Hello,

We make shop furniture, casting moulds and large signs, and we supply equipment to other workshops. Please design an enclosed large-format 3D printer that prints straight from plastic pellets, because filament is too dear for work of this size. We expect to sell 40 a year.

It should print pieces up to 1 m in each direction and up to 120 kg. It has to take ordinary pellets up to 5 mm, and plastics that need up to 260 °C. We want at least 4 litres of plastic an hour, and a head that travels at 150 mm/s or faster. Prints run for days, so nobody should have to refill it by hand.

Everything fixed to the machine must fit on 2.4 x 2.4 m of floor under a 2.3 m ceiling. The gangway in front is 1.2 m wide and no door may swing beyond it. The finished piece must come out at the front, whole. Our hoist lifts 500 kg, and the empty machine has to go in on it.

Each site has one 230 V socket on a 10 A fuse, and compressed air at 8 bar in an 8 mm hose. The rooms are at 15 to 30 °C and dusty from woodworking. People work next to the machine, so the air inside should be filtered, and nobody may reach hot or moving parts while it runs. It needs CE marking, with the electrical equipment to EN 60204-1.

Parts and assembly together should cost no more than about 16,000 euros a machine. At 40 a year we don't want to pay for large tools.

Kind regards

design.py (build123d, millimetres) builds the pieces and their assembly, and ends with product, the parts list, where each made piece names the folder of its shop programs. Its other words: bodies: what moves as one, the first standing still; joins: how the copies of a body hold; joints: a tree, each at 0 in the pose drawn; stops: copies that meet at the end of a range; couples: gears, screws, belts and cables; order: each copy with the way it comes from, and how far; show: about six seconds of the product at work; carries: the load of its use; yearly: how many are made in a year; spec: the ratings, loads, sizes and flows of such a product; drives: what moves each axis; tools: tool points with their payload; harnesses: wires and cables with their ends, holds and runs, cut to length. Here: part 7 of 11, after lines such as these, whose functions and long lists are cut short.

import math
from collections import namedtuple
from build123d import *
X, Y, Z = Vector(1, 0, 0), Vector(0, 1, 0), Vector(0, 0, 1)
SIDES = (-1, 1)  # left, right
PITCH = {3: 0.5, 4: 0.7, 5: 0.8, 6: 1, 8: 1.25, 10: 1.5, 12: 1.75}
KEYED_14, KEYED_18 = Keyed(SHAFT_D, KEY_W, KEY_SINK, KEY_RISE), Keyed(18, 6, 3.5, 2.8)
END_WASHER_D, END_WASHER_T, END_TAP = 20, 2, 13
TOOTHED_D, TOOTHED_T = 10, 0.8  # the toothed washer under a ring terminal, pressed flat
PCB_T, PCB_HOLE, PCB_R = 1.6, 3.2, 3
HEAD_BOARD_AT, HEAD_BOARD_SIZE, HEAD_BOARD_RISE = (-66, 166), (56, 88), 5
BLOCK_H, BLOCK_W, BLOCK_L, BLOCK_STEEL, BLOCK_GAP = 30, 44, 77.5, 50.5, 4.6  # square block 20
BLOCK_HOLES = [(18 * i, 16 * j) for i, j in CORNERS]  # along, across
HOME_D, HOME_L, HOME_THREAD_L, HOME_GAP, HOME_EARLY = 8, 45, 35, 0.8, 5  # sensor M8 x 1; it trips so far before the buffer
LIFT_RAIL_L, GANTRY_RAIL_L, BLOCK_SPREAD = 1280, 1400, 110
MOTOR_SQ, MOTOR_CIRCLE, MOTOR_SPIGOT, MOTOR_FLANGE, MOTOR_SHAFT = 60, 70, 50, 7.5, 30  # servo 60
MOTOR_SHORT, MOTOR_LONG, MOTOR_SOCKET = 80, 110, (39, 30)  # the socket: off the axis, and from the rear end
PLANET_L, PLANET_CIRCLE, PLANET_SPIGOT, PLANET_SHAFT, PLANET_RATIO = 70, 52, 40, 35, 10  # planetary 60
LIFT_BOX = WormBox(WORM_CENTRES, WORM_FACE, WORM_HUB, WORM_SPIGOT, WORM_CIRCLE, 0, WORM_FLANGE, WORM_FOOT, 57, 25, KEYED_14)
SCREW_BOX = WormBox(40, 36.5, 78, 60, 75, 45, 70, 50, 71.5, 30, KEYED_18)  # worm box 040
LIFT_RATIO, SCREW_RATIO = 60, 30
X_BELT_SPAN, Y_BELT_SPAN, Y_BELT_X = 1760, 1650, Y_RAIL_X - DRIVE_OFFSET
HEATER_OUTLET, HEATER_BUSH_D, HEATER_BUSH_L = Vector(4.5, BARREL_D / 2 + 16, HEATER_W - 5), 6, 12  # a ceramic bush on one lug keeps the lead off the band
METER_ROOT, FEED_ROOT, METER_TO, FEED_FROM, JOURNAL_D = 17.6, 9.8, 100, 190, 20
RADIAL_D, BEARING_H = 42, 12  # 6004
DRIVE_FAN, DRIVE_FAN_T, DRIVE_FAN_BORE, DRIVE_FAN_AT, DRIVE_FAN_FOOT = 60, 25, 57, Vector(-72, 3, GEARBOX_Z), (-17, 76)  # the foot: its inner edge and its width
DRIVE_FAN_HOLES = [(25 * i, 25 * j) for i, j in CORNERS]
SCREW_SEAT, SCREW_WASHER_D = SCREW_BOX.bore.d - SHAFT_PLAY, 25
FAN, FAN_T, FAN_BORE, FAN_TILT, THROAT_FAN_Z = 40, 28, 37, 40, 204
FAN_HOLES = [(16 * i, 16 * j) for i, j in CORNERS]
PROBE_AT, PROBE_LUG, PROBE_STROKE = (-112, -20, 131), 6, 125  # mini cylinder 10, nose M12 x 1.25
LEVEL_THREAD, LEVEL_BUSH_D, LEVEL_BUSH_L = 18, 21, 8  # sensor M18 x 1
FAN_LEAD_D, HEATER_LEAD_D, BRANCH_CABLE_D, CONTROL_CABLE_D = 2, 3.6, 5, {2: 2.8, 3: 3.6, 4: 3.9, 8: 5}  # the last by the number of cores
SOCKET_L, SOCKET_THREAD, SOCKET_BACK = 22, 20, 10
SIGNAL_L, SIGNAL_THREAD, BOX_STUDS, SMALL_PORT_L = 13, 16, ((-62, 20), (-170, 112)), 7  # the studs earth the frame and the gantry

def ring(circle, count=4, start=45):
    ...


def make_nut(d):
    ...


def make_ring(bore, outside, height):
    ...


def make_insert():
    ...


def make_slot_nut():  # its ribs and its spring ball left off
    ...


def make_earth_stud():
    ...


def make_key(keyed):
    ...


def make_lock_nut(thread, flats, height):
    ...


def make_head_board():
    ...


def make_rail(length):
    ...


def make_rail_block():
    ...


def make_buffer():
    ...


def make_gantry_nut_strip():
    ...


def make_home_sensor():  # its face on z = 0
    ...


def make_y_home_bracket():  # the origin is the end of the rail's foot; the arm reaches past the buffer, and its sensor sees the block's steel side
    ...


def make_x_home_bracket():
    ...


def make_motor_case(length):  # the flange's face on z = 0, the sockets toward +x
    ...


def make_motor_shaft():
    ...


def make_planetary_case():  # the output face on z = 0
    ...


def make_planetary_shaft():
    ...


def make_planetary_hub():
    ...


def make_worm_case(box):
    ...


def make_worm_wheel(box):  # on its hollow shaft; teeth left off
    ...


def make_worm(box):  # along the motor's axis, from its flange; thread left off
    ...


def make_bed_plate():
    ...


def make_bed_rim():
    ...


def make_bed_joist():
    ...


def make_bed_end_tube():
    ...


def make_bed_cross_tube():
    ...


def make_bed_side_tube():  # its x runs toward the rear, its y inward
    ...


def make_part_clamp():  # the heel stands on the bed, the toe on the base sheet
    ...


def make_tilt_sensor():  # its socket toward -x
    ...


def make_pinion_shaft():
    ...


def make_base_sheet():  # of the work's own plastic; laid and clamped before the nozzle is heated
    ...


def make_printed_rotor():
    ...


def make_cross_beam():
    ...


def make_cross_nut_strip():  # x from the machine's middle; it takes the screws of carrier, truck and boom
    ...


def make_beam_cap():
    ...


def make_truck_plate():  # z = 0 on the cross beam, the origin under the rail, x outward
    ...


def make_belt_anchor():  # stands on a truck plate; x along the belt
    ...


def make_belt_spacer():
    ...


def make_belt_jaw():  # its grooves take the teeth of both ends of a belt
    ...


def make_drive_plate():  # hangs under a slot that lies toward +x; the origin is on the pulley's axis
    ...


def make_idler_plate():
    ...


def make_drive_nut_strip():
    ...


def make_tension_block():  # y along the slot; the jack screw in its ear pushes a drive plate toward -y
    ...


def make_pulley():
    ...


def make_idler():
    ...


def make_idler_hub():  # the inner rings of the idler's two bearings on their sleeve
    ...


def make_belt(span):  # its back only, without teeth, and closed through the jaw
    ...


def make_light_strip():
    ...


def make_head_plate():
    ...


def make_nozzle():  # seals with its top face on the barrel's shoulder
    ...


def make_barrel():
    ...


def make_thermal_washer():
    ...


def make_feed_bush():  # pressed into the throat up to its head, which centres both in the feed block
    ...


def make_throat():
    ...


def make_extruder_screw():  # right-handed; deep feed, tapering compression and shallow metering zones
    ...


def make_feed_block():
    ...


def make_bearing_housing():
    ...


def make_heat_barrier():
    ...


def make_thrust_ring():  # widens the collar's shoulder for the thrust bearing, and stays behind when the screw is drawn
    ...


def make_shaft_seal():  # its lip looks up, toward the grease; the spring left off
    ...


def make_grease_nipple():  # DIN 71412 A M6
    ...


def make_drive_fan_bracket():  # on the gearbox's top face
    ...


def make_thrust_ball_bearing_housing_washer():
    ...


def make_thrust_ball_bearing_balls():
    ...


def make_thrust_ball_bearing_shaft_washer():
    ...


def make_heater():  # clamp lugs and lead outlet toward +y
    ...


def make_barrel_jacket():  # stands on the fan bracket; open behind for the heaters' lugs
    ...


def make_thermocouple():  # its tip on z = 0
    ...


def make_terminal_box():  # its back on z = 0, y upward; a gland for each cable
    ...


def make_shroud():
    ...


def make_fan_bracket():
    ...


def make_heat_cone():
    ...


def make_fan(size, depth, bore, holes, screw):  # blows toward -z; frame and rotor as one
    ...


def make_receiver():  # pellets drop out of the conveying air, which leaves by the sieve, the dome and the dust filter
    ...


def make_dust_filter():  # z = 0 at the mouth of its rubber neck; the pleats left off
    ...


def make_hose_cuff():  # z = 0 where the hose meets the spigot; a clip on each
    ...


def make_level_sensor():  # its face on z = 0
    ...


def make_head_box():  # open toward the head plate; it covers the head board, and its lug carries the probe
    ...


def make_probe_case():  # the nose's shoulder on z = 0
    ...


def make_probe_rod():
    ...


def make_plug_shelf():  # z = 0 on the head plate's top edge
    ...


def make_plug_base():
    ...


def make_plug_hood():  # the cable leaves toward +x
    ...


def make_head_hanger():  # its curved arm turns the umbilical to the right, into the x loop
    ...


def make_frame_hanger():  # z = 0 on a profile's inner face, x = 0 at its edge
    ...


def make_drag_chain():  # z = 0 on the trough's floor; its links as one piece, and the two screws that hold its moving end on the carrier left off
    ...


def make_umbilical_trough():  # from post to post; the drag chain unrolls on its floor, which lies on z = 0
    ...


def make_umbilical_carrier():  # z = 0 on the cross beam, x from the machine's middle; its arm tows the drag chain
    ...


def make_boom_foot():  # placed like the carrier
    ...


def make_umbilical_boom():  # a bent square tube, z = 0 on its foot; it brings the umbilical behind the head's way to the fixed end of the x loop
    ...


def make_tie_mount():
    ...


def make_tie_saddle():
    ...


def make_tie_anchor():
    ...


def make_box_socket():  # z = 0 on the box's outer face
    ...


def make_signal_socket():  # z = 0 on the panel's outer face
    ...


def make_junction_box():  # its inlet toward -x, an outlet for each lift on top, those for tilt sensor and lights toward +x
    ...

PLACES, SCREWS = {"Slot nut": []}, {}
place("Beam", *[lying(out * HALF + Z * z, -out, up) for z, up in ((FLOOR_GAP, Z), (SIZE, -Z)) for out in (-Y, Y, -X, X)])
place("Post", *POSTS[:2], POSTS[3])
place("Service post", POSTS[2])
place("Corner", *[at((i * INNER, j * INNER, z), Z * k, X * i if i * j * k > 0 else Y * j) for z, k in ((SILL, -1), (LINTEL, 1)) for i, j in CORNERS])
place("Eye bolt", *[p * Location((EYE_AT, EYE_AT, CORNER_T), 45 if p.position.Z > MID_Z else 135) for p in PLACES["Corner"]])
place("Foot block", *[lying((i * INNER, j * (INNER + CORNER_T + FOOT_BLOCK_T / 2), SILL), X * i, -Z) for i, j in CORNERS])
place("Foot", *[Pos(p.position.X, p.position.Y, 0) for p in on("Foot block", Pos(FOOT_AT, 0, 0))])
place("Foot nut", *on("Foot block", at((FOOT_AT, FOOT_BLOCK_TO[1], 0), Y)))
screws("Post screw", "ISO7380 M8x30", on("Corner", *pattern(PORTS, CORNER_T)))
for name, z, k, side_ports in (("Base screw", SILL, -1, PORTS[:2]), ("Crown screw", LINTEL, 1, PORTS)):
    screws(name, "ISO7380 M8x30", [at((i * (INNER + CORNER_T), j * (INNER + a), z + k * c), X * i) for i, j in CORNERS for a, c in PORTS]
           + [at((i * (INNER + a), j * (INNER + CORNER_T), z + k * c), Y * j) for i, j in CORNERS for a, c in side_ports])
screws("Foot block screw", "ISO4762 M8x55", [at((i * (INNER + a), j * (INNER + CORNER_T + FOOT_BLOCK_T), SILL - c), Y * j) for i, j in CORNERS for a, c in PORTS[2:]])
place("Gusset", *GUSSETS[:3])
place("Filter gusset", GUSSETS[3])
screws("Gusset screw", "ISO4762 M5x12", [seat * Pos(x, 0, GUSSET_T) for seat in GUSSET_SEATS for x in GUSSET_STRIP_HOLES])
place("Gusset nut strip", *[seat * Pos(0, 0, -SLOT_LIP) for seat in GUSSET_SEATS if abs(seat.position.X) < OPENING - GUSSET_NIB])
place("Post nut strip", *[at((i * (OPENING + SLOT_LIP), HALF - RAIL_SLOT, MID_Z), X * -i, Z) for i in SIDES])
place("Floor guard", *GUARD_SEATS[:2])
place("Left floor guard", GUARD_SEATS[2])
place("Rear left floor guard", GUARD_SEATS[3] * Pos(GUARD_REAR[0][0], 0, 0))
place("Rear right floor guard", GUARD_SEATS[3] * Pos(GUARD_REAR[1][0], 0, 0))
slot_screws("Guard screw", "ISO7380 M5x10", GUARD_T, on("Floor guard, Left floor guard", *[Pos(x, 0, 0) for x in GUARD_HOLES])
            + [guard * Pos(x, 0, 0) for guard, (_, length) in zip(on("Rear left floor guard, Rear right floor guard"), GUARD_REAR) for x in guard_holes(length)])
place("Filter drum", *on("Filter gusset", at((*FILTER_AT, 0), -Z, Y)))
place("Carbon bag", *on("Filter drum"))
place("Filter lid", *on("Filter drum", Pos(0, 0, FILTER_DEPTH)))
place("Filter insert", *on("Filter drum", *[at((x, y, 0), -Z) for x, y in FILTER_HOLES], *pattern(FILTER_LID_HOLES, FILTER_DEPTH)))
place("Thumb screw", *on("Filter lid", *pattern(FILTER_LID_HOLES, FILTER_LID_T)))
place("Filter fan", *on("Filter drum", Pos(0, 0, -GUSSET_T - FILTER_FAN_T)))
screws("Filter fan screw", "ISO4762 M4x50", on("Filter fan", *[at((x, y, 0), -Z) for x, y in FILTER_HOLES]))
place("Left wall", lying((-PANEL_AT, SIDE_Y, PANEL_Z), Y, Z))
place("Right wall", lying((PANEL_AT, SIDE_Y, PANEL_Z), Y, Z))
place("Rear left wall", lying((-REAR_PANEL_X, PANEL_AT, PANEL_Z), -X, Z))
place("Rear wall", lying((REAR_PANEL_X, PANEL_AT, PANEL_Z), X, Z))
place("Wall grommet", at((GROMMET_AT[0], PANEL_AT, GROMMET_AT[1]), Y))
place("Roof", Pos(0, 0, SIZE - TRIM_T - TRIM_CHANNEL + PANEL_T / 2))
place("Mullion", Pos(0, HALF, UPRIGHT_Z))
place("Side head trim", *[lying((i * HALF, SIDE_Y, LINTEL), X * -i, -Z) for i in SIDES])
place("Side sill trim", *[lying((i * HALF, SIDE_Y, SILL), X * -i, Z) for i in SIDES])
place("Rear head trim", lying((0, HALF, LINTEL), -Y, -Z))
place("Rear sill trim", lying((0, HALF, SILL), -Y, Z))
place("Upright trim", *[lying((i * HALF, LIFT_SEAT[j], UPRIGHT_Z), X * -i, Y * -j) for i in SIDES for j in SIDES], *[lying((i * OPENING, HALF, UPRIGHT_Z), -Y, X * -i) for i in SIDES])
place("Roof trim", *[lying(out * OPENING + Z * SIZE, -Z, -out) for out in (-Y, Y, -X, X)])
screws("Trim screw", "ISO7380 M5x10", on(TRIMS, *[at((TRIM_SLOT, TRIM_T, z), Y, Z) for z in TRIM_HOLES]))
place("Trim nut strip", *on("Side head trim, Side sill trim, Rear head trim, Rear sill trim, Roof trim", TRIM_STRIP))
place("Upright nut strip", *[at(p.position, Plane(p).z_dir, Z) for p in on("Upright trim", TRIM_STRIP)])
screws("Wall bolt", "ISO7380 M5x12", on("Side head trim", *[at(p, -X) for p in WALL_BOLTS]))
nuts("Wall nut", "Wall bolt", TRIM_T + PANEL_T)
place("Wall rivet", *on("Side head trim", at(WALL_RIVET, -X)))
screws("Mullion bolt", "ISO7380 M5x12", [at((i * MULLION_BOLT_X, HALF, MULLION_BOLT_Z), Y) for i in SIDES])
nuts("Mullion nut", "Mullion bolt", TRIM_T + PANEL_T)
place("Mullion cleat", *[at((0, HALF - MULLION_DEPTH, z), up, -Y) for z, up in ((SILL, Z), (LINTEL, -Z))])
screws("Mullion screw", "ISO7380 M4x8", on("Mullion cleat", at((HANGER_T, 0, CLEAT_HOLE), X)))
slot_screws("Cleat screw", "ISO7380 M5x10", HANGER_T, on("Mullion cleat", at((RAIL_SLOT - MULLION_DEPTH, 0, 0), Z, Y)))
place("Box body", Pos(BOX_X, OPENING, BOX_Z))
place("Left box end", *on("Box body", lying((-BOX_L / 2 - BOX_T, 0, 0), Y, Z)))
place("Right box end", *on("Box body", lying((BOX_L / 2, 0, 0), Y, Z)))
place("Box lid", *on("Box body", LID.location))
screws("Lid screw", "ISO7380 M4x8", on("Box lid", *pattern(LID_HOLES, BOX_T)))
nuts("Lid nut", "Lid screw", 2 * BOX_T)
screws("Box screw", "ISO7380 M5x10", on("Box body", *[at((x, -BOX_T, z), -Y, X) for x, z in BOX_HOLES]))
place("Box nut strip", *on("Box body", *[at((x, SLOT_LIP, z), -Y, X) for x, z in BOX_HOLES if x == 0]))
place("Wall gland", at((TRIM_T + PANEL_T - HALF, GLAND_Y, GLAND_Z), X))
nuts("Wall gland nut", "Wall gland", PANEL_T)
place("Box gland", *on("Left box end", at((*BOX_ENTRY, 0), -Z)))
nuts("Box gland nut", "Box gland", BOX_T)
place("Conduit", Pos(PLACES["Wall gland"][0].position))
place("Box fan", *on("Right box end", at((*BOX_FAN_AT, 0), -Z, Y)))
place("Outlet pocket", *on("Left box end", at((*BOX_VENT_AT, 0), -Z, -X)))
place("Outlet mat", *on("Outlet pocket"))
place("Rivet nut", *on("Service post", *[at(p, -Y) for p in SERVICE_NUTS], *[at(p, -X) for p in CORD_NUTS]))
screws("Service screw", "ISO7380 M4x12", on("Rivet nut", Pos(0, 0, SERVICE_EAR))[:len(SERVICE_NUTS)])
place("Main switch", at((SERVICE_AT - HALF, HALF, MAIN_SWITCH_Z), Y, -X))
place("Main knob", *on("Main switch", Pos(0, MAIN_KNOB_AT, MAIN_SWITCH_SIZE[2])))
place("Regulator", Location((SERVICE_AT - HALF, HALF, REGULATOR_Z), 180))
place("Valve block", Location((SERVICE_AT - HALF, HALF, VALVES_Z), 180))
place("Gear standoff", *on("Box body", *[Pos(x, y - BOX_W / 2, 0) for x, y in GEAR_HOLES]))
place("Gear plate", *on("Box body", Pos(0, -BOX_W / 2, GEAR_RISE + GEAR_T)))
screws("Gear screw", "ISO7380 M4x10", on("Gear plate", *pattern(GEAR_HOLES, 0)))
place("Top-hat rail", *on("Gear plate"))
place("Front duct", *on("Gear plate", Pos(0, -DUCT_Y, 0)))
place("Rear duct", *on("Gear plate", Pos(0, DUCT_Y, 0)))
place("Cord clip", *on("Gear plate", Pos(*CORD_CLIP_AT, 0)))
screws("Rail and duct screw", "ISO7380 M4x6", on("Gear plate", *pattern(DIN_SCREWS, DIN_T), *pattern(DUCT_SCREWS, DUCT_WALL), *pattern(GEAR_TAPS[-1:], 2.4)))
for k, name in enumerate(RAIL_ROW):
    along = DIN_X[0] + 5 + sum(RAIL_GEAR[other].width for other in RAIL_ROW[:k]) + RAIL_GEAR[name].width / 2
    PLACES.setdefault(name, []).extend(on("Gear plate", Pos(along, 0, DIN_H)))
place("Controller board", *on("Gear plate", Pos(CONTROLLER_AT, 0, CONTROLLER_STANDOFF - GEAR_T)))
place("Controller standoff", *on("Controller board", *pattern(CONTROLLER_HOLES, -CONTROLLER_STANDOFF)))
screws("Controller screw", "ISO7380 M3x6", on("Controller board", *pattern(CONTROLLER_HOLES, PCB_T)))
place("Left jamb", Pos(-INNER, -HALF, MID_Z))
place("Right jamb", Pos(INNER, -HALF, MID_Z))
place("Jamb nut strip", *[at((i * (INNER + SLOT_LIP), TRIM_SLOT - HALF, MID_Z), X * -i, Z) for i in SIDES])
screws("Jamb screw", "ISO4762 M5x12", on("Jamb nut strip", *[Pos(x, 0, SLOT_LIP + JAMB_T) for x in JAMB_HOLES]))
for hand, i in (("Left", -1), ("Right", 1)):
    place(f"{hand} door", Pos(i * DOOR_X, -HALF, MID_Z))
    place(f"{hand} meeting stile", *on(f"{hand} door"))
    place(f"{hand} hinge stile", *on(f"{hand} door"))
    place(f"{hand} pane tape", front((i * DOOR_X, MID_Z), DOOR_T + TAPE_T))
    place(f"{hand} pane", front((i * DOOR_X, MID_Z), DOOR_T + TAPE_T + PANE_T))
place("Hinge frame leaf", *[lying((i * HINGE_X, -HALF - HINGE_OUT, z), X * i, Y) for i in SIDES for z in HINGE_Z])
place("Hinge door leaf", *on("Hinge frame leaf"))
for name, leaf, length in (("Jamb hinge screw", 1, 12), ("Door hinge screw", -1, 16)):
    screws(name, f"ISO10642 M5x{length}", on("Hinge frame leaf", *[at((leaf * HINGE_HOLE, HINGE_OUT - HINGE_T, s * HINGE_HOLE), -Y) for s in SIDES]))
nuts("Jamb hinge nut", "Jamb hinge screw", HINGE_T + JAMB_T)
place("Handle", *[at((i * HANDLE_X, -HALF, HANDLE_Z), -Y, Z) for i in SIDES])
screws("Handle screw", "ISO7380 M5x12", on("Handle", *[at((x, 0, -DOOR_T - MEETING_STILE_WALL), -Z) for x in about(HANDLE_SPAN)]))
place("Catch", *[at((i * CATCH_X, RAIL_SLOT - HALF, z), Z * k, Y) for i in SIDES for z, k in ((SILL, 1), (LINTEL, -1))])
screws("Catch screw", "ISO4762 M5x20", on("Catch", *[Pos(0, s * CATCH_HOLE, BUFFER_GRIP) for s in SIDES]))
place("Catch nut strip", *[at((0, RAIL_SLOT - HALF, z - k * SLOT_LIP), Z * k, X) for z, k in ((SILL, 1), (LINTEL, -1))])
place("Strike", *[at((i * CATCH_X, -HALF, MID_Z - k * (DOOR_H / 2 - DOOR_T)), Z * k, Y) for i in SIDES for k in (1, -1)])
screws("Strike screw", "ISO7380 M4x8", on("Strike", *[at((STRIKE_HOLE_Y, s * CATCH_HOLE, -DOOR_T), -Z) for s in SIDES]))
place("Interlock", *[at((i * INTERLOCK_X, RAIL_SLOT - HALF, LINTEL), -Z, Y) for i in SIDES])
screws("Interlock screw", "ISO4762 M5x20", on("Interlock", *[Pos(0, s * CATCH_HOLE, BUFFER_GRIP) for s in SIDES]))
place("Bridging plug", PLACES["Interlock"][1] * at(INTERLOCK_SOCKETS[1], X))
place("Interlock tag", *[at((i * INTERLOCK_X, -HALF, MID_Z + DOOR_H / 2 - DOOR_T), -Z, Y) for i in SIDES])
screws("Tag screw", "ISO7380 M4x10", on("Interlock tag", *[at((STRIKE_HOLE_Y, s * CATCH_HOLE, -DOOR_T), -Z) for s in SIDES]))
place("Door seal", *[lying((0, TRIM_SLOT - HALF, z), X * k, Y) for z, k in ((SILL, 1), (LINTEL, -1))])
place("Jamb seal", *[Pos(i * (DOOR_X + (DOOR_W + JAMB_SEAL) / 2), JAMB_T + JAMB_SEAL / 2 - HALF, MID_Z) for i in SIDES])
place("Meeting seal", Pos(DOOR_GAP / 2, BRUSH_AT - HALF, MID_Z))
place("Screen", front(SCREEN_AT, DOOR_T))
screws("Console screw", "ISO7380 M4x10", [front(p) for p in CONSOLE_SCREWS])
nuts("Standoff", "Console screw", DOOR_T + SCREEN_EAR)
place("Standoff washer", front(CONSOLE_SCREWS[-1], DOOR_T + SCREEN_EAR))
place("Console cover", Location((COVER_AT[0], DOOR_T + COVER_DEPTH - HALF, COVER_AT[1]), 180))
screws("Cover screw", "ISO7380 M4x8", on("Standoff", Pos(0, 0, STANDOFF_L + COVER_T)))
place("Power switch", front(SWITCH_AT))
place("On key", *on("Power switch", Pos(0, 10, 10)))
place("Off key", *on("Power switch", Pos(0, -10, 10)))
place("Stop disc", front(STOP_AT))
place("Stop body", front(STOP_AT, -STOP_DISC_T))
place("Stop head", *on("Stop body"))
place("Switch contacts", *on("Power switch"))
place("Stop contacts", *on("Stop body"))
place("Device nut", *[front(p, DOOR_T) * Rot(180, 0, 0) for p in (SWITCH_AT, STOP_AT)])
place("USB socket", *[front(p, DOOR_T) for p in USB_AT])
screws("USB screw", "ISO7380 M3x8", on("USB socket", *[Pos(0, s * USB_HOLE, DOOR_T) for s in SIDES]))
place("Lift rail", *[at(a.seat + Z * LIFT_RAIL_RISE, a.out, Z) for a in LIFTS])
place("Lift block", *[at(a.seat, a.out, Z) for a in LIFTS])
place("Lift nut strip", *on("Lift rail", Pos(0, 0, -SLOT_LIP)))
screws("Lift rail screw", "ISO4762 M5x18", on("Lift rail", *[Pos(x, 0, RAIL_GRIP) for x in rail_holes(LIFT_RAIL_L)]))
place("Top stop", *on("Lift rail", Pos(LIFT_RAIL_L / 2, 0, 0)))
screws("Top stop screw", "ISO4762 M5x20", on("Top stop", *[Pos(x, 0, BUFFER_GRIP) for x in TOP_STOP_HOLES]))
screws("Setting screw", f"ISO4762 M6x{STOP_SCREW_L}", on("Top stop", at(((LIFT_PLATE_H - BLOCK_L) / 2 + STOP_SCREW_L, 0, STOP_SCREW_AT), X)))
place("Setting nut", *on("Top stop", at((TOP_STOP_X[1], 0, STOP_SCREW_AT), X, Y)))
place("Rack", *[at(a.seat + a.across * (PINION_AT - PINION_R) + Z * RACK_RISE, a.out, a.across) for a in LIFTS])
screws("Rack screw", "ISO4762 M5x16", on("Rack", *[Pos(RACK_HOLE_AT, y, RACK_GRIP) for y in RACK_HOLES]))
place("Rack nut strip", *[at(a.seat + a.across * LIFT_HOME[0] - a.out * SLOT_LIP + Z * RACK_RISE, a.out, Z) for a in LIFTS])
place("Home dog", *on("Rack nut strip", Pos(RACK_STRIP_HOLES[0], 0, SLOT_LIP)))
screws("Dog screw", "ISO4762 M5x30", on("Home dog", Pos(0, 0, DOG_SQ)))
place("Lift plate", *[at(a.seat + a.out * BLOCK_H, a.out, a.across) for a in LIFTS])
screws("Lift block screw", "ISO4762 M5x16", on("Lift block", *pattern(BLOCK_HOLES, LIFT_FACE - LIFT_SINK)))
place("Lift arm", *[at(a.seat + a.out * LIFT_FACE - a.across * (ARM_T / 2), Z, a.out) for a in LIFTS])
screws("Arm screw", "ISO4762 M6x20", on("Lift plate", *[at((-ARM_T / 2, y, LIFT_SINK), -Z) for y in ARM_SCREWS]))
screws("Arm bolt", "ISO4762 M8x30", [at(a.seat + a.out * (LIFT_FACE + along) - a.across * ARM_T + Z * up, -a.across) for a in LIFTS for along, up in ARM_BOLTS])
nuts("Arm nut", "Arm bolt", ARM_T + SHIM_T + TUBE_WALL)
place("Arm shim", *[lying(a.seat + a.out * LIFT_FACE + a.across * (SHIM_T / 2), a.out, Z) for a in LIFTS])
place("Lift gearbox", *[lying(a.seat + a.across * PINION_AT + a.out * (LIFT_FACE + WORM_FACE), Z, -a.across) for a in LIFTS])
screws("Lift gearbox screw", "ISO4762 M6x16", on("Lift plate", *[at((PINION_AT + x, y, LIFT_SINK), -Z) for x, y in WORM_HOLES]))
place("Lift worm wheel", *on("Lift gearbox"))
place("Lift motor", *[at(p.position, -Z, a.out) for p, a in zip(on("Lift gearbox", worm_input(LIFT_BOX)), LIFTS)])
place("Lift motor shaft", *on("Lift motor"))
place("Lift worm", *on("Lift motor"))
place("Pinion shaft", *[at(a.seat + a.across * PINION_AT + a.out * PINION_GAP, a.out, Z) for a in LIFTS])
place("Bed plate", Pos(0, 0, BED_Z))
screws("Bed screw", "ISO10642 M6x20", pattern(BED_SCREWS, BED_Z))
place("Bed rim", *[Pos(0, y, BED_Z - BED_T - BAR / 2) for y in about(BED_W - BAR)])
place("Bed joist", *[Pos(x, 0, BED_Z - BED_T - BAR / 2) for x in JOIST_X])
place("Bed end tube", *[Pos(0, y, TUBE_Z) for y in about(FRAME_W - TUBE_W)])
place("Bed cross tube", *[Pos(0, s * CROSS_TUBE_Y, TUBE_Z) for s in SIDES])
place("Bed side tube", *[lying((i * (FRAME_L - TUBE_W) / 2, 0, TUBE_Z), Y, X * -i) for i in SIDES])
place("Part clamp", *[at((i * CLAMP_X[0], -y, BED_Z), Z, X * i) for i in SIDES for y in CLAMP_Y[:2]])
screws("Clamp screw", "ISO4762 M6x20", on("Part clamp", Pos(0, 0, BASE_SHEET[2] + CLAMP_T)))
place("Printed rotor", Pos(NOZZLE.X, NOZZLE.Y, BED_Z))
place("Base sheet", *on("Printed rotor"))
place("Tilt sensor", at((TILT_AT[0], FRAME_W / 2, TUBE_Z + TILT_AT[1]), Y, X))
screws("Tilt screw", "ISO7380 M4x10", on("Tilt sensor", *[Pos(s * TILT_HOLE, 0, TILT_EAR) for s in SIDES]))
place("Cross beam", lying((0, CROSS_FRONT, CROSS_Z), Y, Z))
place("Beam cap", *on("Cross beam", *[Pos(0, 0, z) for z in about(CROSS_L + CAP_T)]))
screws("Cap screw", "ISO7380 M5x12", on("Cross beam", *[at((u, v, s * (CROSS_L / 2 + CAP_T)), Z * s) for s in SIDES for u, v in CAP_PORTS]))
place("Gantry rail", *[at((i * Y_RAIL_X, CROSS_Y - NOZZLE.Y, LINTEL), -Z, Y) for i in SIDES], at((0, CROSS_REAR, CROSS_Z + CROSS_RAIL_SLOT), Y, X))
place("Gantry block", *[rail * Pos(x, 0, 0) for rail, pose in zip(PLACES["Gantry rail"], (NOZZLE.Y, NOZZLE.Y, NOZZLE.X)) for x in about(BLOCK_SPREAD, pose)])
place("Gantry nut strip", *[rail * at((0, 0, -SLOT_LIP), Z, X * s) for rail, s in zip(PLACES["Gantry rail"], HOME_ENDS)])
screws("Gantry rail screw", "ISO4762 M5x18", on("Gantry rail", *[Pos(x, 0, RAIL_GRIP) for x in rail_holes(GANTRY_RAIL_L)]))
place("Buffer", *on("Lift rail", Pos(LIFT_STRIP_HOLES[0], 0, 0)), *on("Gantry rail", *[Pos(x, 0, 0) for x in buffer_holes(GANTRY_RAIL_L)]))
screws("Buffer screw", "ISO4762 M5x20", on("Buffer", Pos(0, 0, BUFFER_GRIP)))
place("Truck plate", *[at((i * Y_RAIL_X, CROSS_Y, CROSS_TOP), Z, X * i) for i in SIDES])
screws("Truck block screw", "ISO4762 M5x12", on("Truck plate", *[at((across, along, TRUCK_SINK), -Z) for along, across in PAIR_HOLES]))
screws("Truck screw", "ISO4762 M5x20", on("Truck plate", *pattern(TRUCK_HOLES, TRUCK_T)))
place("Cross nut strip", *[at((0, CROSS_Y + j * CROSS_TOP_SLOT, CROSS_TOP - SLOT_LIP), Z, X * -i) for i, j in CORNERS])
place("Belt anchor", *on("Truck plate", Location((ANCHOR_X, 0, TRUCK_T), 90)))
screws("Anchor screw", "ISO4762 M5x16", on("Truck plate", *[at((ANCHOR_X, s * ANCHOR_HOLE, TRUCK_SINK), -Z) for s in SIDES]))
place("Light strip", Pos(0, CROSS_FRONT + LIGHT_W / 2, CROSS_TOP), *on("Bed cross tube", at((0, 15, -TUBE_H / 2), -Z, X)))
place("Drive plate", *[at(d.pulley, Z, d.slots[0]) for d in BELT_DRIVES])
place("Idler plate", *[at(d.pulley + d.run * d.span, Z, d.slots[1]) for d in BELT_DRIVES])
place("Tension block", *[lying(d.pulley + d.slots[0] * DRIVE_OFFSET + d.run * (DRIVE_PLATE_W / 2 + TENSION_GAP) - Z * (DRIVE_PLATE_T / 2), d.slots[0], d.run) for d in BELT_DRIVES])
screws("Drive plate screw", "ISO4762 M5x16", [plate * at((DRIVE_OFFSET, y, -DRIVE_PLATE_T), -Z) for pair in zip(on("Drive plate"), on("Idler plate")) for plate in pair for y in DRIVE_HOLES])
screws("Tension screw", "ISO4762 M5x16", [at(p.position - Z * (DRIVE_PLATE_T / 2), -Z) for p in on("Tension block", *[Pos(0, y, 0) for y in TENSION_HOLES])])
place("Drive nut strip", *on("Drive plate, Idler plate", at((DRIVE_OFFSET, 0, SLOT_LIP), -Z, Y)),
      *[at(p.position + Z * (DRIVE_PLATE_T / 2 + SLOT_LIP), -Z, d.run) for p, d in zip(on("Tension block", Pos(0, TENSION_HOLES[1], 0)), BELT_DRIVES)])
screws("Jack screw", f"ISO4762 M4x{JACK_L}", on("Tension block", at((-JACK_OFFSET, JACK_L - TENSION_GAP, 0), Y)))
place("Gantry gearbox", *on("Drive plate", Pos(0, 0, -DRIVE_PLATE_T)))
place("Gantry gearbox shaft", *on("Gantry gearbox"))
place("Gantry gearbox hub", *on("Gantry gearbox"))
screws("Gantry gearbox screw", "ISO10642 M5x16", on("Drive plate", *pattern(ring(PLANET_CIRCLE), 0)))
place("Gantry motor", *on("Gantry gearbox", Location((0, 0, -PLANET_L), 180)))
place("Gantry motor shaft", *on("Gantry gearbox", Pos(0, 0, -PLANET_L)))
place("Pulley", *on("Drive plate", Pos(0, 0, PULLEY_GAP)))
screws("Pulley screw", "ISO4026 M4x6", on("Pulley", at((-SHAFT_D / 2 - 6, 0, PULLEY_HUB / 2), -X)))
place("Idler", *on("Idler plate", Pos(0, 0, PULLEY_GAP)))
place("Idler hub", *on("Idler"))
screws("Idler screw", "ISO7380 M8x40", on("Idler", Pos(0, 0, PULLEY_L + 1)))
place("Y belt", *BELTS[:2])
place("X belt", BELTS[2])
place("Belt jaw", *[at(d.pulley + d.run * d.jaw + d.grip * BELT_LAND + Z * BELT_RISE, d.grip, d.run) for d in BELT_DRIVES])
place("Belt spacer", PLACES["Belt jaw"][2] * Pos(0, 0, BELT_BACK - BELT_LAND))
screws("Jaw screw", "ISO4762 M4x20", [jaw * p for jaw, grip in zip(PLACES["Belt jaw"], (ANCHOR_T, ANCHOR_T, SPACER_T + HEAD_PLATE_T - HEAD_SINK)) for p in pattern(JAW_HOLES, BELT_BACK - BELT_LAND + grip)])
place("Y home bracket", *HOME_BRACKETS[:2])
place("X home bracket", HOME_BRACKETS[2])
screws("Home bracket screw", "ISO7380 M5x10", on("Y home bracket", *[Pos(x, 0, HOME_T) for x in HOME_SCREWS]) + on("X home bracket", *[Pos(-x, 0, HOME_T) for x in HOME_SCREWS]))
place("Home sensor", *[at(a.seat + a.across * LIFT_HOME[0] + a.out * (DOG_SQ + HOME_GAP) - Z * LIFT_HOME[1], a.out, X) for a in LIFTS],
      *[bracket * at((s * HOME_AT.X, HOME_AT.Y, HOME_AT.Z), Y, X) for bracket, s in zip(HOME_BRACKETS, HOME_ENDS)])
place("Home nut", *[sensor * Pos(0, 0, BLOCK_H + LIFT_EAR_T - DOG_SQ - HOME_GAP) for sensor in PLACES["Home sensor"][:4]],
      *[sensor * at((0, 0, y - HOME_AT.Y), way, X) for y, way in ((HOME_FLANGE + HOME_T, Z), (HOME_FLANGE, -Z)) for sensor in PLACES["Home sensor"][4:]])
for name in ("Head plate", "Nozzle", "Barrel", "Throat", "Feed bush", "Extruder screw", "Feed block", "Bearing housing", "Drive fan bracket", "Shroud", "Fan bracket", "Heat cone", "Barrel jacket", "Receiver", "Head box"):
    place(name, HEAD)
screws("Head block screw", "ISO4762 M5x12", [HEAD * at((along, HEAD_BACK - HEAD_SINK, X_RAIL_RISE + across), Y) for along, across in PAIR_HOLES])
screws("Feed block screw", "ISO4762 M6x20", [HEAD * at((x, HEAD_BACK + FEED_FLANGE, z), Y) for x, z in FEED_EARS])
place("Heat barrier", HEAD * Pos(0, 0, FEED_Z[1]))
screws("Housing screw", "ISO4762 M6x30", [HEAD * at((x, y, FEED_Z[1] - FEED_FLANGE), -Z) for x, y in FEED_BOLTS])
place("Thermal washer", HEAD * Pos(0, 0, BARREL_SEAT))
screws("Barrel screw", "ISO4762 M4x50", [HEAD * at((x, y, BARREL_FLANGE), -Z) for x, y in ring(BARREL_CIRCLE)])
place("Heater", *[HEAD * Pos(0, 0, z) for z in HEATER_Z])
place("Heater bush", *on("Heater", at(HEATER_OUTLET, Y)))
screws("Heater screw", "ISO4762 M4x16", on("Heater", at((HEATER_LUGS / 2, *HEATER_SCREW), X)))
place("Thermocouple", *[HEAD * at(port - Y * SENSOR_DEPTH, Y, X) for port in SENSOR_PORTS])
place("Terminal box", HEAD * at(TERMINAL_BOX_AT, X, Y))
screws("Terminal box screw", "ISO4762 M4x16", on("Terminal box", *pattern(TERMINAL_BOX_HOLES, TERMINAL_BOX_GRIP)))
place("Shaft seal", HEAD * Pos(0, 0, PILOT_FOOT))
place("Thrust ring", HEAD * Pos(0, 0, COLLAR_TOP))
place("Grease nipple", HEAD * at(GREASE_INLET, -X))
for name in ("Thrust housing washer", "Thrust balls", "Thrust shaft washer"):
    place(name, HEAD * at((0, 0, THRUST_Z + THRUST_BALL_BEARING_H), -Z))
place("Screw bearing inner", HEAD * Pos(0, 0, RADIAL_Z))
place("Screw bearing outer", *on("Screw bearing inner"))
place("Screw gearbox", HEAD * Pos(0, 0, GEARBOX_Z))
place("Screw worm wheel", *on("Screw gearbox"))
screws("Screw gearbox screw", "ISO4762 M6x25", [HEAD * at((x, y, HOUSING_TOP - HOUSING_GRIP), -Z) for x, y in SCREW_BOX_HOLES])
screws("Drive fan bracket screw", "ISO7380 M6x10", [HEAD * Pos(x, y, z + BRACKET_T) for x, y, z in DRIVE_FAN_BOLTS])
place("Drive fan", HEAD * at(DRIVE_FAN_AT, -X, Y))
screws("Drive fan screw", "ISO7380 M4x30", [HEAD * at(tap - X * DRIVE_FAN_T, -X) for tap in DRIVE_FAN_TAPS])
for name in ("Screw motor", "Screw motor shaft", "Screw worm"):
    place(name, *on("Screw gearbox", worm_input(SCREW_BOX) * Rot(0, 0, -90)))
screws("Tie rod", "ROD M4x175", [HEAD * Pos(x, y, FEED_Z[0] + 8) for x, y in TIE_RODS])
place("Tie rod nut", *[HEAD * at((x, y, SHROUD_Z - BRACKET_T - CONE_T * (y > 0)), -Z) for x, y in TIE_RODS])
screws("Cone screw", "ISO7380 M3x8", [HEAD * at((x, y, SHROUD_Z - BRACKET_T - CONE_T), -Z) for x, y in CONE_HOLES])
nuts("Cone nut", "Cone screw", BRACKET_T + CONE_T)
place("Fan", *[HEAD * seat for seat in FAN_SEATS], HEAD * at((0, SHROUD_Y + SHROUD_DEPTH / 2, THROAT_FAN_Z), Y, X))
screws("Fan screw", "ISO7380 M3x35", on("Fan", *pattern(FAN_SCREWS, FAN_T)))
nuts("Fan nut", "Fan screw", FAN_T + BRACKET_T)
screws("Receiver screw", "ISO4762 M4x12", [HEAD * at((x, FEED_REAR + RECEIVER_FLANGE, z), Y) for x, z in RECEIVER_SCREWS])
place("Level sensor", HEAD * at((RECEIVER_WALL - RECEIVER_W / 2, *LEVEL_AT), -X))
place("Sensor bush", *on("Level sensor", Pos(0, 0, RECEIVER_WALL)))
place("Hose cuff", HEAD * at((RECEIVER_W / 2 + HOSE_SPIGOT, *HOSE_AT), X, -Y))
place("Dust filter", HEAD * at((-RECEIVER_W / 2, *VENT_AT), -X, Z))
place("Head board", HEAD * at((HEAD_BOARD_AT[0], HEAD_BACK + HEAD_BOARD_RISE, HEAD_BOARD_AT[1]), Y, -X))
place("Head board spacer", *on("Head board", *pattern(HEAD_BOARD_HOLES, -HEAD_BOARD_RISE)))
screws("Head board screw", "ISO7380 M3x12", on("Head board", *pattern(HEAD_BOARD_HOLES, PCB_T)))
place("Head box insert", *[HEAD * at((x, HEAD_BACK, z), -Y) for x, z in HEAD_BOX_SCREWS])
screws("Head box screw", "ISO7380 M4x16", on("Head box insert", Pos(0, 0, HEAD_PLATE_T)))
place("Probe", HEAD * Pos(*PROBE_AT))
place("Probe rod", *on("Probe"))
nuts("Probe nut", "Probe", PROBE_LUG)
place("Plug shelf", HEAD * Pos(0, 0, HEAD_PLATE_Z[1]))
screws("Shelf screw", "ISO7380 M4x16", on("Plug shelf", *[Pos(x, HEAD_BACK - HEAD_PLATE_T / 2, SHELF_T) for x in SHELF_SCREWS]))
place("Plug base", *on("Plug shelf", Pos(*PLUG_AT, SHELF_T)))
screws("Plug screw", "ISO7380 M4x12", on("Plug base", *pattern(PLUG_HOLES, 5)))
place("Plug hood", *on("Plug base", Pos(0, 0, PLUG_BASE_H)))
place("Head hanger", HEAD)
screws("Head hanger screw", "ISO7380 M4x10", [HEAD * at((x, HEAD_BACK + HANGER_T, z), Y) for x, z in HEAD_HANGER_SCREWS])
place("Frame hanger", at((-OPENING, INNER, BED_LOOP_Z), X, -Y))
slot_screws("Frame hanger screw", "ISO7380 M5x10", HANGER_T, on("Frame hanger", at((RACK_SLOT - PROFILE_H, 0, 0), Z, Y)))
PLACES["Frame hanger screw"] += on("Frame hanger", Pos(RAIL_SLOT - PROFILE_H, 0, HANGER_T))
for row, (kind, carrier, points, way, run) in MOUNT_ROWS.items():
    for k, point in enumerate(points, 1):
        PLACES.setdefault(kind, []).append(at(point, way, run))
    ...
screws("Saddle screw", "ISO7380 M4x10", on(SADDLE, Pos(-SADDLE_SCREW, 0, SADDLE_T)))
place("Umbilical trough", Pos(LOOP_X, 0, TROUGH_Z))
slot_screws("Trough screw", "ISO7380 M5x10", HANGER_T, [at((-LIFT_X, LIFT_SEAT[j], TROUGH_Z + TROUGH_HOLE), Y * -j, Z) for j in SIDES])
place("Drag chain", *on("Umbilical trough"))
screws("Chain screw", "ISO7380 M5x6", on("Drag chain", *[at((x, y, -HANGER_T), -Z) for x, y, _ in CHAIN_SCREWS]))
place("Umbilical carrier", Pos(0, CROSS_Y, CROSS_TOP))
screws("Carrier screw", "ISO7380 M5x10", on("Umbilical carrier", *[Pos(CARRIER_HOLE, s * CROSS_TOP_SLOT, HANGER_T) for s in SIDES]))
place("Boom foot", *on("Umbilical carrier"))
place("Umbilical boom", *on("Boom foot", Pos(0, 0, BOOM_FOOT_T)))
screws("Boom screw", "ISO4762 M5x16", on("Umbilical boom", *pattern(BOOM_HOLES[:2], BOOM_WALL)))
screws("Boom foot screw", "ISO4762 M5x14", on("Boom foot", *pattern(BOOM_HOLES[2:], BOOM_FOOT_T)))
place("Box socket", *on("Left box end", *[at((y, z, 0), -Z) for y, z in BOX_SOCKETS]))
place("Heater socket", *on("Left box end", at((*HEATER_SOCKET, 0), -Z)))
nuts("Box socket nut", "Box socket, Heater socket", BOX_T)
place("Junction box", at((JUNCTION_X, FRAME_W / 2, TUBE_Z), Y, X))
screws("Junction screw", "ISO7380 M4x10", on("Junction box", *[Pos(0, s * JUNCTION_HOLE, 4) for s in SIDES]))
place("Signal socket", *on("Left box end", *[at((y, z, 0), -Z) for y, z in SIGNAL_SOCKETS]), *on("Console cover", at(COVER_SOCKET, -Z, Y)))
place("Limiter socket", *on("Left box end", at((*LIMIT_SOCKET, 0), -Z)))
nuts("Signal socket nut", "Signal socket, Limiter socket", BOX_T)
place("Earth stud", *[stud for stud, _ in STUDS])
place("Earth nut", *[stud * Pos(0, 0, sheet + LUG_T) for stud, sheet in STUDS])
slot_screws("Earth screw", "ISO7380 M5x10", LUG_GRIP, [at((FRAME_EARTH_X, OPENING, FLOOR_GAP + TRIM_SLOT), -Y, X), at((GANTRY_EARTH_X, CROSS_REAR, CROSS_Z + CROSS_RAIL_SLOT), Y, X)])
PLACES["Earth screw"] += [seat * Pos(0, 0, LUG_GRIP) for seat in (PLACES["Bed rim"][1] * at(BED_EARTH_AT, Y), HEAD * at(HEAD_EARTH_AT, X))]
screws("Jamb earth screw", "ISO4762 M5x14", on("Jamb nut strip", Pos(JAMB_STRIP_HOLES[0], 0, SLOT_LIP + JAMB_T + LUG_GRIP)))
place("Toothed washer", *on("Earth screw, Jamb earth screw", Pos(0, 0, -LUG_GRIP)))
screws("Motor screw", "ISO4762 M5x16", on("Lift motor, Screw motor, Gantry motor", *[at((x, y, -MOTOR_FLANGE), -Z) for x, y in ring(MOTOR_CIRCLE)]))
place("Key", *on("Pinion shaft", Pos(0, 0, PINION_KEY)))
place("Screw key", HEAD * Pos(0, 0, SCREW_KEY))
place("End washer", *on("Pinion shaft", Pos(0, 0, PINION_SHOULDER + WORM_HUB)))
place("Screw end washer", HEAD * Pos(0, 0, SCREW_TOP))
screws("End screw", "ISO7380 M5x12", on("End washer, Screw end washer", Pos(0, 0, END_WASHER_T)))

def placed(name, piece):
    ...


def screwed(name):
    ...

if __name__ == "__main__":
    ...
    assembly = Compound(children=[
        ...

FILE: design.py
        *placed("Lift motor", make_motor_case(MOTOR_LONG)),  # Lift motor
        *placed("Lift motor shaft", make_motor_shaft()),  # Lift motor shaft
        *placed("Lift worm", make_worm(LIFT_BOX)),  # Lift worm
        *placed("Pinion shaft", make_pinion_shaft()),  # Pinion shaft
        *placed("Bed plate", make_bed_plate()),  # Bed plate
        *screwed("Bed screw"),  # Bed screw
        *placed("Bed rim", make_bed_rim()),  # Bed rim
        *placed("Bed joist", make_bed_joist()),  # Bed joist
        *placed("Bed end tube", make_bed_end_tube()),  # Bed end tube
        *placed("Bed cross tube", make_bed_cross_tube()),  # Bed cross tube
        *placed("Bed side tube", make_bed_side_tube()),  # Bed side tube
        *placed("Part clamp", make_part_clamp()),  # Part clamp
        *screwed("Clamp screw"),  # Clamp screw
        *placed("Printed rotor", make_printed_rotor()),  # Printed rotor
        *placed("Base sheet", make_base_sheet()),  # Base sheet
        *placed("Tilt sensor", make_tilt_sensor()),  # Tilt sensor
        *screwed("Tilt screw"),  # Tilt screw
        *placed("Cross beam", make_cross_beam()),  # Cross beam
        *placed("Beam cap", make_beam_cap()),  # Beam cap
        *screwed("Cap screw"),  # Cap screw
        *placed("Gantry rail", make_rail(GANTRY_RAIL_L)),  # Gantry rail
        *placed("Gantry block", make_rail_block()),  # Gantry block
        *placed("Gantry nut strip", make_gantry_nut_strip()),  # Gantry nut strip
        *screwed("Gantry rail screw"),  # Gantry rail screw
        *placed("Buffer", make_buffer()),  # Buffer
        *screwed("Buffer screw"),  # Buffer screw
        *placed("Truck plate", make_truck_plate()),  # Truck plate
        *screwed("Truck block screw"),  # Truck block screw
        *screwed("Truck screw"),  # Truck screw
        *placed("Cross nut strip", make_cross_nut_strip()),  # Cross nut strip
        *placed("Belt anchor", make_belt_anchor()),  # Belt anchor
        *screwed("Anchor screw"),  # Anchor screw
        *placed("Light strip", make_light_strip()),  # Light strip
        *placed("Drive plate", make_drive_plate()),  # Drive plate
        *placed("Idler plate", make_idler_plate()),  # Idler plate
        *placed("Tension block", make_tension_block()),  # Tension block
        *screwed("Drive plate screw"),  # Drive plate screw
        *screwed("Tension screw"),  # Tension screw
        *placed("Drive nut strip", make_drive_nut_strip()),  # Drive nut strip
        *screwed("Jack screw"),  # Jack screw
        *placed("Gantry gearbox", make_planetary_case()),  # Gantry gearbox
        *placed("Gantry gearbox shaft", make_planetary_shaft()),  # Gantry gearbox shaft
        *placed("Gantry gearbox hub", make_planetary_hub()),  # Gantry gearbox hub
        *screwed("Gantry gearbox screw"),  # Gantry gearbox screw
        *placed("Gantry motor", make_motor_case(MOTOR_SHORT)),  # Gantry motor
        *placed("Gantry motor shaft", make_motor_shaft()),  # Gantry motor shaft
        *placed("Pulley", make_pulley()),  # Pulley
        *screwed("Pulley screw"),  # Pulley screw
        *placed("Idler", make_idler()),  # Idler
        *placed("Idler hub", make_idler_hub()),  # Idler hub
        *screwed("Idler screw"),  # Idler screw
        *placed("Y belt", make_belt(Y_BELT_SPAN)),  # Y belt
        *placed("X belt", make_belt(X_BELT_SPAN)),  # X belt
        *placed("Belt jaw", make_belt_jaw()),  # Belt jaw
        *placed("Belt spacer", make_belt_spacer()),  # Belt spacer
        *screwed("Jaw screw"),  # Jaw screw
        *placed("Y home bracket", make_y_home_bracket()),  # Y home bracket
        *placed("X home bracket", make_x_home_bracket()),  # X home bracket
        *screwed("Home bracket screw"),  # Home bracket screw
        *placed("Home sensor", make_home_sensor()),  # Home sensor
        *placed("Home nut", make_lock_nut(HOME_D, 13, 4)),  # Home nut
        *placed("Head plate", make_head_plate()),  # Head plate
        *placed("Nozzle", make_nozzle()),  # Nozzle
        *placed("Barrel", make_barrel()),  # Barrel
        *placed("Throat", make_throat()),  # Throat
        *placed("Feed bush", make_feed_bush()),  # Feed bush
        *placed("Extruder screw", make_extruder_screw()),  # Extruder screw
        *placed("Feed block", make_feed_block()),  # Feed block
        *placed("Bearing housing", make_bearing_housing()),  # Bearing housing
        *placed("Heat barrier", make_heat_barrier()),  # Heat barrier
        *placed("Shaft seal", make_shaft_seal()),  # Shaft seal
        *placed("Thrust ring", make_thrust_ring()),  # Thrust ring
        *placed("Grease nipple", make_grease_nipple()),  # Grease nipple
        *placed("Shroud", make_shroud()),  # Shroud
        *placed("Fan bracket", make_fan_bracket()),  # Fan bracket
        *placed("Heat cone", make_heat_cone()),  # Heat cone
        *placed("Receiver", make_receiver()),  # Receiver
        *placed("Head box", make_head_box()),  # Head box
        *screwed("Head block screw"),  # Head block screw
        *screwed("Feed block screw"),  # Feed block screw
        *screwed("Housing screw"),  # Housing screw
        *placed("Thermal washer", make_thermal_washer()),  # Thermal washer
        *screwed("Barrel screw"),  # Barrel screw
        *placed("Heater", make_heater()),  # Heater
        *placed("Heater bush", make_ring(HEATER_LEAD_D, HEATER_BUSH_D, HEATER_BUSH_L)),  # Heater bush
        *screwed("Heater screw"),  # Heater screw
        *placed("Barrel jacket", make_barrel_jacket()),  # Barrel jacket
        *placed("Thermocouple", make_thermocouple()),  # Thermocouple
        *placed("Terminal box", make_terminal_box()),  # Terminal box
        *screwed("Terminal box screw"),  # Terminal box screw
        *placed("Thrust housing washer", make_thrust_ball_bearing_housing_washer()),  # Thrust housing washer
        *placed("Thrust balls", make_thrust_ball_bearing_balls()),  # Thrust balls
        *placed("Thrust shaft washer", make_thrust_ball_bearing_shaft_washer()),  # Thrust shaft washer
        *placed("Screw bearing inner", make_ring(JOURNAL_D, 27, BEARING_H)),  # Screw bearing inner
        *placed("Screw bearing outer", make_ring(27.1, RADIAL_D, BEARING_H)),  # Screw bearing outer
        *placed("Screw gearbox", make_worm_case(SCREW_BOX)),  # Screw gearbox
        *placed("Screw worm wheel", make_worm_wheel(SCREW_BOX)),  # Screw worm wheel
        *screwed("Screw gearbox screw"),  # Screw gearbox screw
        *placed("Screw motor", make_motor_case(MOTOR_LONG)),  # Screw motor
        *placed("Screw motor shaft", make_motor_shaft()),  # Screw motor shaft
        *placed("Screw worm", make_worm(SCREW_BOX)),  # Screw worm
        *placed("Drive fan bracket", make_drive_fan_bracket()),  # Drive fan bracket
        *screwed("Drive fan bracket screw"),  # Drive fan bracket screw
        *placed("Drive fan", make_fan(DRIVE_FAN, DRIVE_FAN_T, DRIVE_FAN_BORE, DRIVE_FAN_HOLES, 4)),  # Drive fan
        *screwed("Drive fan screw"),  # Drive fan screw
        *screwed("Tie rod"),  # Tie rod
        *placed("Tie rod nut", make_nut(4)),  # Tie rod nut
        *screwed("Cone screw"),  # Cone screw
        *placed("Cone nut", make_nut(3)),  # Cone nut
        *placed("Fan", make_fan(FAN, FAN_T, FAN_BORE, FAN_HOLES, 3)),  # Fan
        *screwed("Fan screw"),  # Fan screw
        *placed("Fan nut", make_nut(3)),  # Fan nut
        *screwed("Receiver screw"),  # Receiver screw
        *placed("Level sensor", make_level_sensor()),  # Level sensor
        *placed("Sensor bush", make_ring(LEVEL_THREAD, LEVEL_BUSH_D, LEVEL_BUSH_L)),  # Sensor bush
        *placed("Hose cuff", make_hose_cuff()),  # Hose cuff
        *placed("Dust filter", make_dust_filter()),  # Dust filter
        *placed("Head board", make_head_board()),  # Head board
        *placed("Head board spacer", make_ring(PCB_HOLE, 6, HEAD_BOARD_RISE)),  # Head board spacer
        *screwed("Head board screw"),  # Head board screw
        *placed("Head box insert", make_insert()),  # Head box insert
        *screwed("Head box screw"),  # Head box screw
        *placed("Probe", make_probe_case()),  # Probe
        *placed("Probe rod", make_probe_rod()),  # Probe rod
        *placed("Probe nut", make_lock_nut(12, 17, 6)),  # Probe nut
        *placed("Plug shelf", make_plug_shelf()),  # Plug shelf
        *screwed("Shelf screw"),  # Shelf screw
        *placed("Plug base", make_plug_base()),  # Plug base
        *screwed("Plug screw"),  # Plug screw
        *placed("Plug hood", make_plug_hood()),  # Plug hood
        *placed("Head hanger", make_head_hanger()),  # Head hanger
        *screwed("Head hanger screw"),  # Head hanger screw
        *placed("Frame hanger", make_frame_hanger()),  # Frame hanger
        *screwed("Frame hanger screw"),  # Frame hanger screw
        *placed("Tie mount", make_tie_mount()),  # Tie mount
        *placed("Tie anchor", make_tie_anchor()),  # Tie anchor
        *placed("Tie saddle", make_tie_saddle()),  # Tie saddle
        *screwed("Saddle screw"),  # Saddle screw
        *placed("Umbilical trough", make_umbilical_trough()),  # Umbilical trough
        *screwed("Trough screw"),  # Trough screw
        *placed("Drag chain", make_drag_chain()),  # Drag chain
        *screwed("Chain screw"),  # Chain screw
        *placed("Umbilical carrier", make_umbilical_carrier()),  # Umbilical carrier
        *screwed("Carrier screw"),  # Carrier screw
        *placed("Boom foot", make_boom_foot()),  # Boom foot
        *placed("Umbilical boom", make_umbilical_boom()),  # Umbilical boom
        *screwed("Boom screw"),  # Boom screw
        *screwed("Boom foot screw"),  # Boom foot screw
        *placed("Box socket", make_box_socket()),  # Box socket
        *placed("Heater socket", make_box_socket()),  # Heater socket
        *placed("Box socket nut", make_lock_nut(SOCKET_THREAD, 24, 4)),  # Box socket nut
        *placed("Junction box", make_junction_box()),  # Junction box
        *screwed("Junction screw"),  # Junction screw
        *placed("Signal socket", make_signal_socket()),  # Signal socket
        *placed("Limiter socket", make_signal_socket()),  # Limiter socket
        *placed("Signal socket nut", make_lock_nut(SIGNAL_THREAD, 19, 3)),  # Signal socket nut
        *placed("Earth stud", make_earth_stud()),  # Earth stud
        *placed("Earth nut", make_nut(5)),  # Earth nut
        *screwed("Earth screw"),  # Earth screw
        *screwed("Jamb earth screw"),  # Jamb earth screw
        *placed("Toothed washer", make_ring(5.3, TOOTHED_D, TOOTHED_T)),  # Toothed washer
        *screwed("Motor screw"),  # Motor screw
        *placed("Key", make_key(KEYED_14)),  # Key
        *placed("Screw key", make_key(KEYED_18)),  # Screw key
        *placed("End washer", make_ring(5.3, END_WASHER_D, END_WASHER_T)),  # End washer
        *placed("Screw end washer", make_ring(5.3, SCREW_WASHER_D, END_WASHER_T)),  # Screw end washer
        *screwed("End screw"),  # End screw
        *placed("Slot nut", make_slot_nut()),  # Slot nut
    ])


# ======== Pieces ========
def every(names):
    return [f"{name}-{k + 1}" for name in names.split(", ") for k in range(len(PLACES[name]))]


def share(names, k, of):
    """The k-th of so many equal shares of each piece's copies."""
    return [copy for name in names.split(", ") for copies in [every(name)] for copy in copies[k * len(copies) // of:(k + 1) * len(copies) // of]]


def numbered(names, *numbers):
    return [f"{name}-{n}" for name in names.split(", ") for n in numbers]


def place_of(copy):
    name, _, number = copy.rpartition("-")
    return PLACES[name][int(number) - 1]


def listed(vector):
    return [round(v, 4) + 0.0 for v in Vector(vector)]


def made(names, material, finish, **more):
    return {name: {"folder": name.lower().replace(" ", "_"), "material": material, "finish": finish, **more} for name in names.split(", ")}


def bought(names, sold_as, material, finish, grams, **more):
    return {name: {"bought": sold_as, "material": material, "finish": finish, "grams": grams, **more} for name in names.split(", ")}


def standard(names, size):
    return {name: {"bought": size} for name in names.split(", ")}


def threads(d, starts, way, length, male=False, pitch=None):
    return [{"male": male, "d": d, "pitch": pitch or PITCH[d], "from": listed(p), "to": listed(Vector(p) + way * length)} for p in starts]


def thread(d, z0, z1, male=False, pitch=None):
    return threads(d, [(0, 0, z0)], Z, z1 - z0, male, pitch)


def worm_threads(box):
    return (threads(5, [(box.flange, box.centres + y, z) for y, z in ring(MOTOR_CIRCLE)], -X, 10)
            + [t for s in SIDES for t in threads(6, [(x, y, s * box.face) for x, y in ring(box.circle, start=box.clock)], Z * -s, 10)])


SILVER, GREY, DARK, BLACK, DYED = "aluminium", "#c4c9ce paint", "#8c8c96 paint", "black paint", "#1c1c1e anodised aluminium"
EXTRUDED, MILLED, SHEET, STEEL = "aluminium 6063-T6", "aluminium 6061-T6", "aluminium 5052-H32", "mild steel S235"
TWIN_WALL = "twin-wall polycarbonate sheet 16 mm, flutes 20 mm, cut to size"
GLAZING_TAPE = "structural glazing tape 2 thick, adhesive on both sides, cut to size"
HINGE = "die-cast butt hinge 50 x 50, four countersunk M5"
CATCH = "magnetic door catch 40 x 20 with angled, tapped strike, 2 kg"
INTERLOCK = "coded RFID safety door switch with its tag, 24 V, two safety outputs, 10 mm, two M8 sockets for series wiring"
SWITCH = "double push button 22 mm, on and off, 1 NO + 1 NC, 24 V"
STOP = "emergency stop button 22 mm, 40 mm head, latching, 2 NC"
LIFT_GUIDE, GANTRY_GUIDE = (f"profile rail and carriage 20, standard, {length} long, 17.8 kN" for length in (LIFT_RAIL_L, GANTRY_RAIL_L))
LIFT_MOTOR = "brushless servo motor 60 flange with built-in CAN drive, 48 V 200 W, 0.64 N m, 3000 rpm, encoder and brake"
SCREW_MOTOR = "brushless servo motor 60 flange with built-in CAN drive, 48 V 400 W, 1.27 N m, 3000 rpm, encoder"
GANTRY_MOTOR = "brushless servo motor 60 flange with built-in CAN drive, 48 V 200 W, 0.64 N m, 3000 rpm, encoder"

LIFT_GEARBOX = f"worm gearbox 030, ratio {LIFT_RATIO}, bore 14, servo 60 input, 16 N m"
SCREW_GEARBOX = f"worm gearbox 040, ratio {SCREW_RATIO}, bore 18, servo 60 input, synthetic oil, 34 N m at 2800 rpm"
PLANETARY = f"planetary gearbox 60, ratio {PLANET_RATIO}, round output, 15 N m"
IDLER = "toothed idler pulley HTD 5M, 20 teeth, 15 mm belt, with ball bearings, bore 8"
BAND_HEATER = "band heater mica, 36 x 32, 150 W, 230 V, built-in insulated thermocouple K, ceramic outlet bush, glass-silk lead 400 C with earth in a steel braid"
THRUST = "thrust ball bearing 51104, 20 x 35 x 10"
PROBE = f"bed probe: air cylinder 10 x {PROBE_STROKE} with position sensor 24 V"
PLUG = "heavy-duty connector, 24 ways + PE, 16 A 500 V, six contacts of thermocouple alloy K, surface housing with four cable glands, and side-entry hood"
MAIN_SWITCH = "enclosed main switch, 2-pole 16 A 230 V, padlockable, with residual-current circuit breaker C10 30 mA under a flap, IP65, two glands"
BLOCK_THREADS = threads(5, [(x, y, BLOCK_H) for x, y in BLOCK_HOLES], -Z, 8.5)
PLANETARY_THREADS = threads(5, [(x, y, 0) for x, y in ring(PLANET_CIRCLE)], -Z, 10) + threads(5, [(x, y, -PLANET_L) for x, y in ring(MOTOR_CIRCLE)], Z, 10)
BRIGHT_SCREWS = ("Jamb hinge screw", "Door hinge screw", "Wall bolt", "Mullion bolt", "Trim screw", "Lid screw", "Bed screw", "Clamp screw", "Arm bolt", "Plug screw")

PIECES = {
    **made("Beam, Post, Service post, Cross beam, Bed rim, Bed joist, Bed end tube, Bed cross tube, Bed side tube, Shroud", EXTRUDED, SILVER),
    **made("Side head trim, Side sill trim, Rear head trim, Rear sill trim, Upright trim, Roof trim, Mullion", EXTRUDED, DARK),
    **made("Left jamb, Right jamb, Left meeting stile, Right meeting stile, Left hinge stile, Right hinge stile", EXTRUDED, GREY),
    **made("Left door, Right door, Console cover", SHEET, GREY),
    **made("Left pane, Right pane", "PC", "clear"),
    **made("Gusset, Filter gusset, Filter lid", SHEET, DARK),
    **made("Beam cap", SHEET, BLACK),
    **made("Floor guard, Left floor guard, Rear left floor guard, Rear right floor guard", STEEL, BLACK),
    **made("Fan bracket", SHEET, DYED),
    **made("Corner", "cast steel", BLACK),
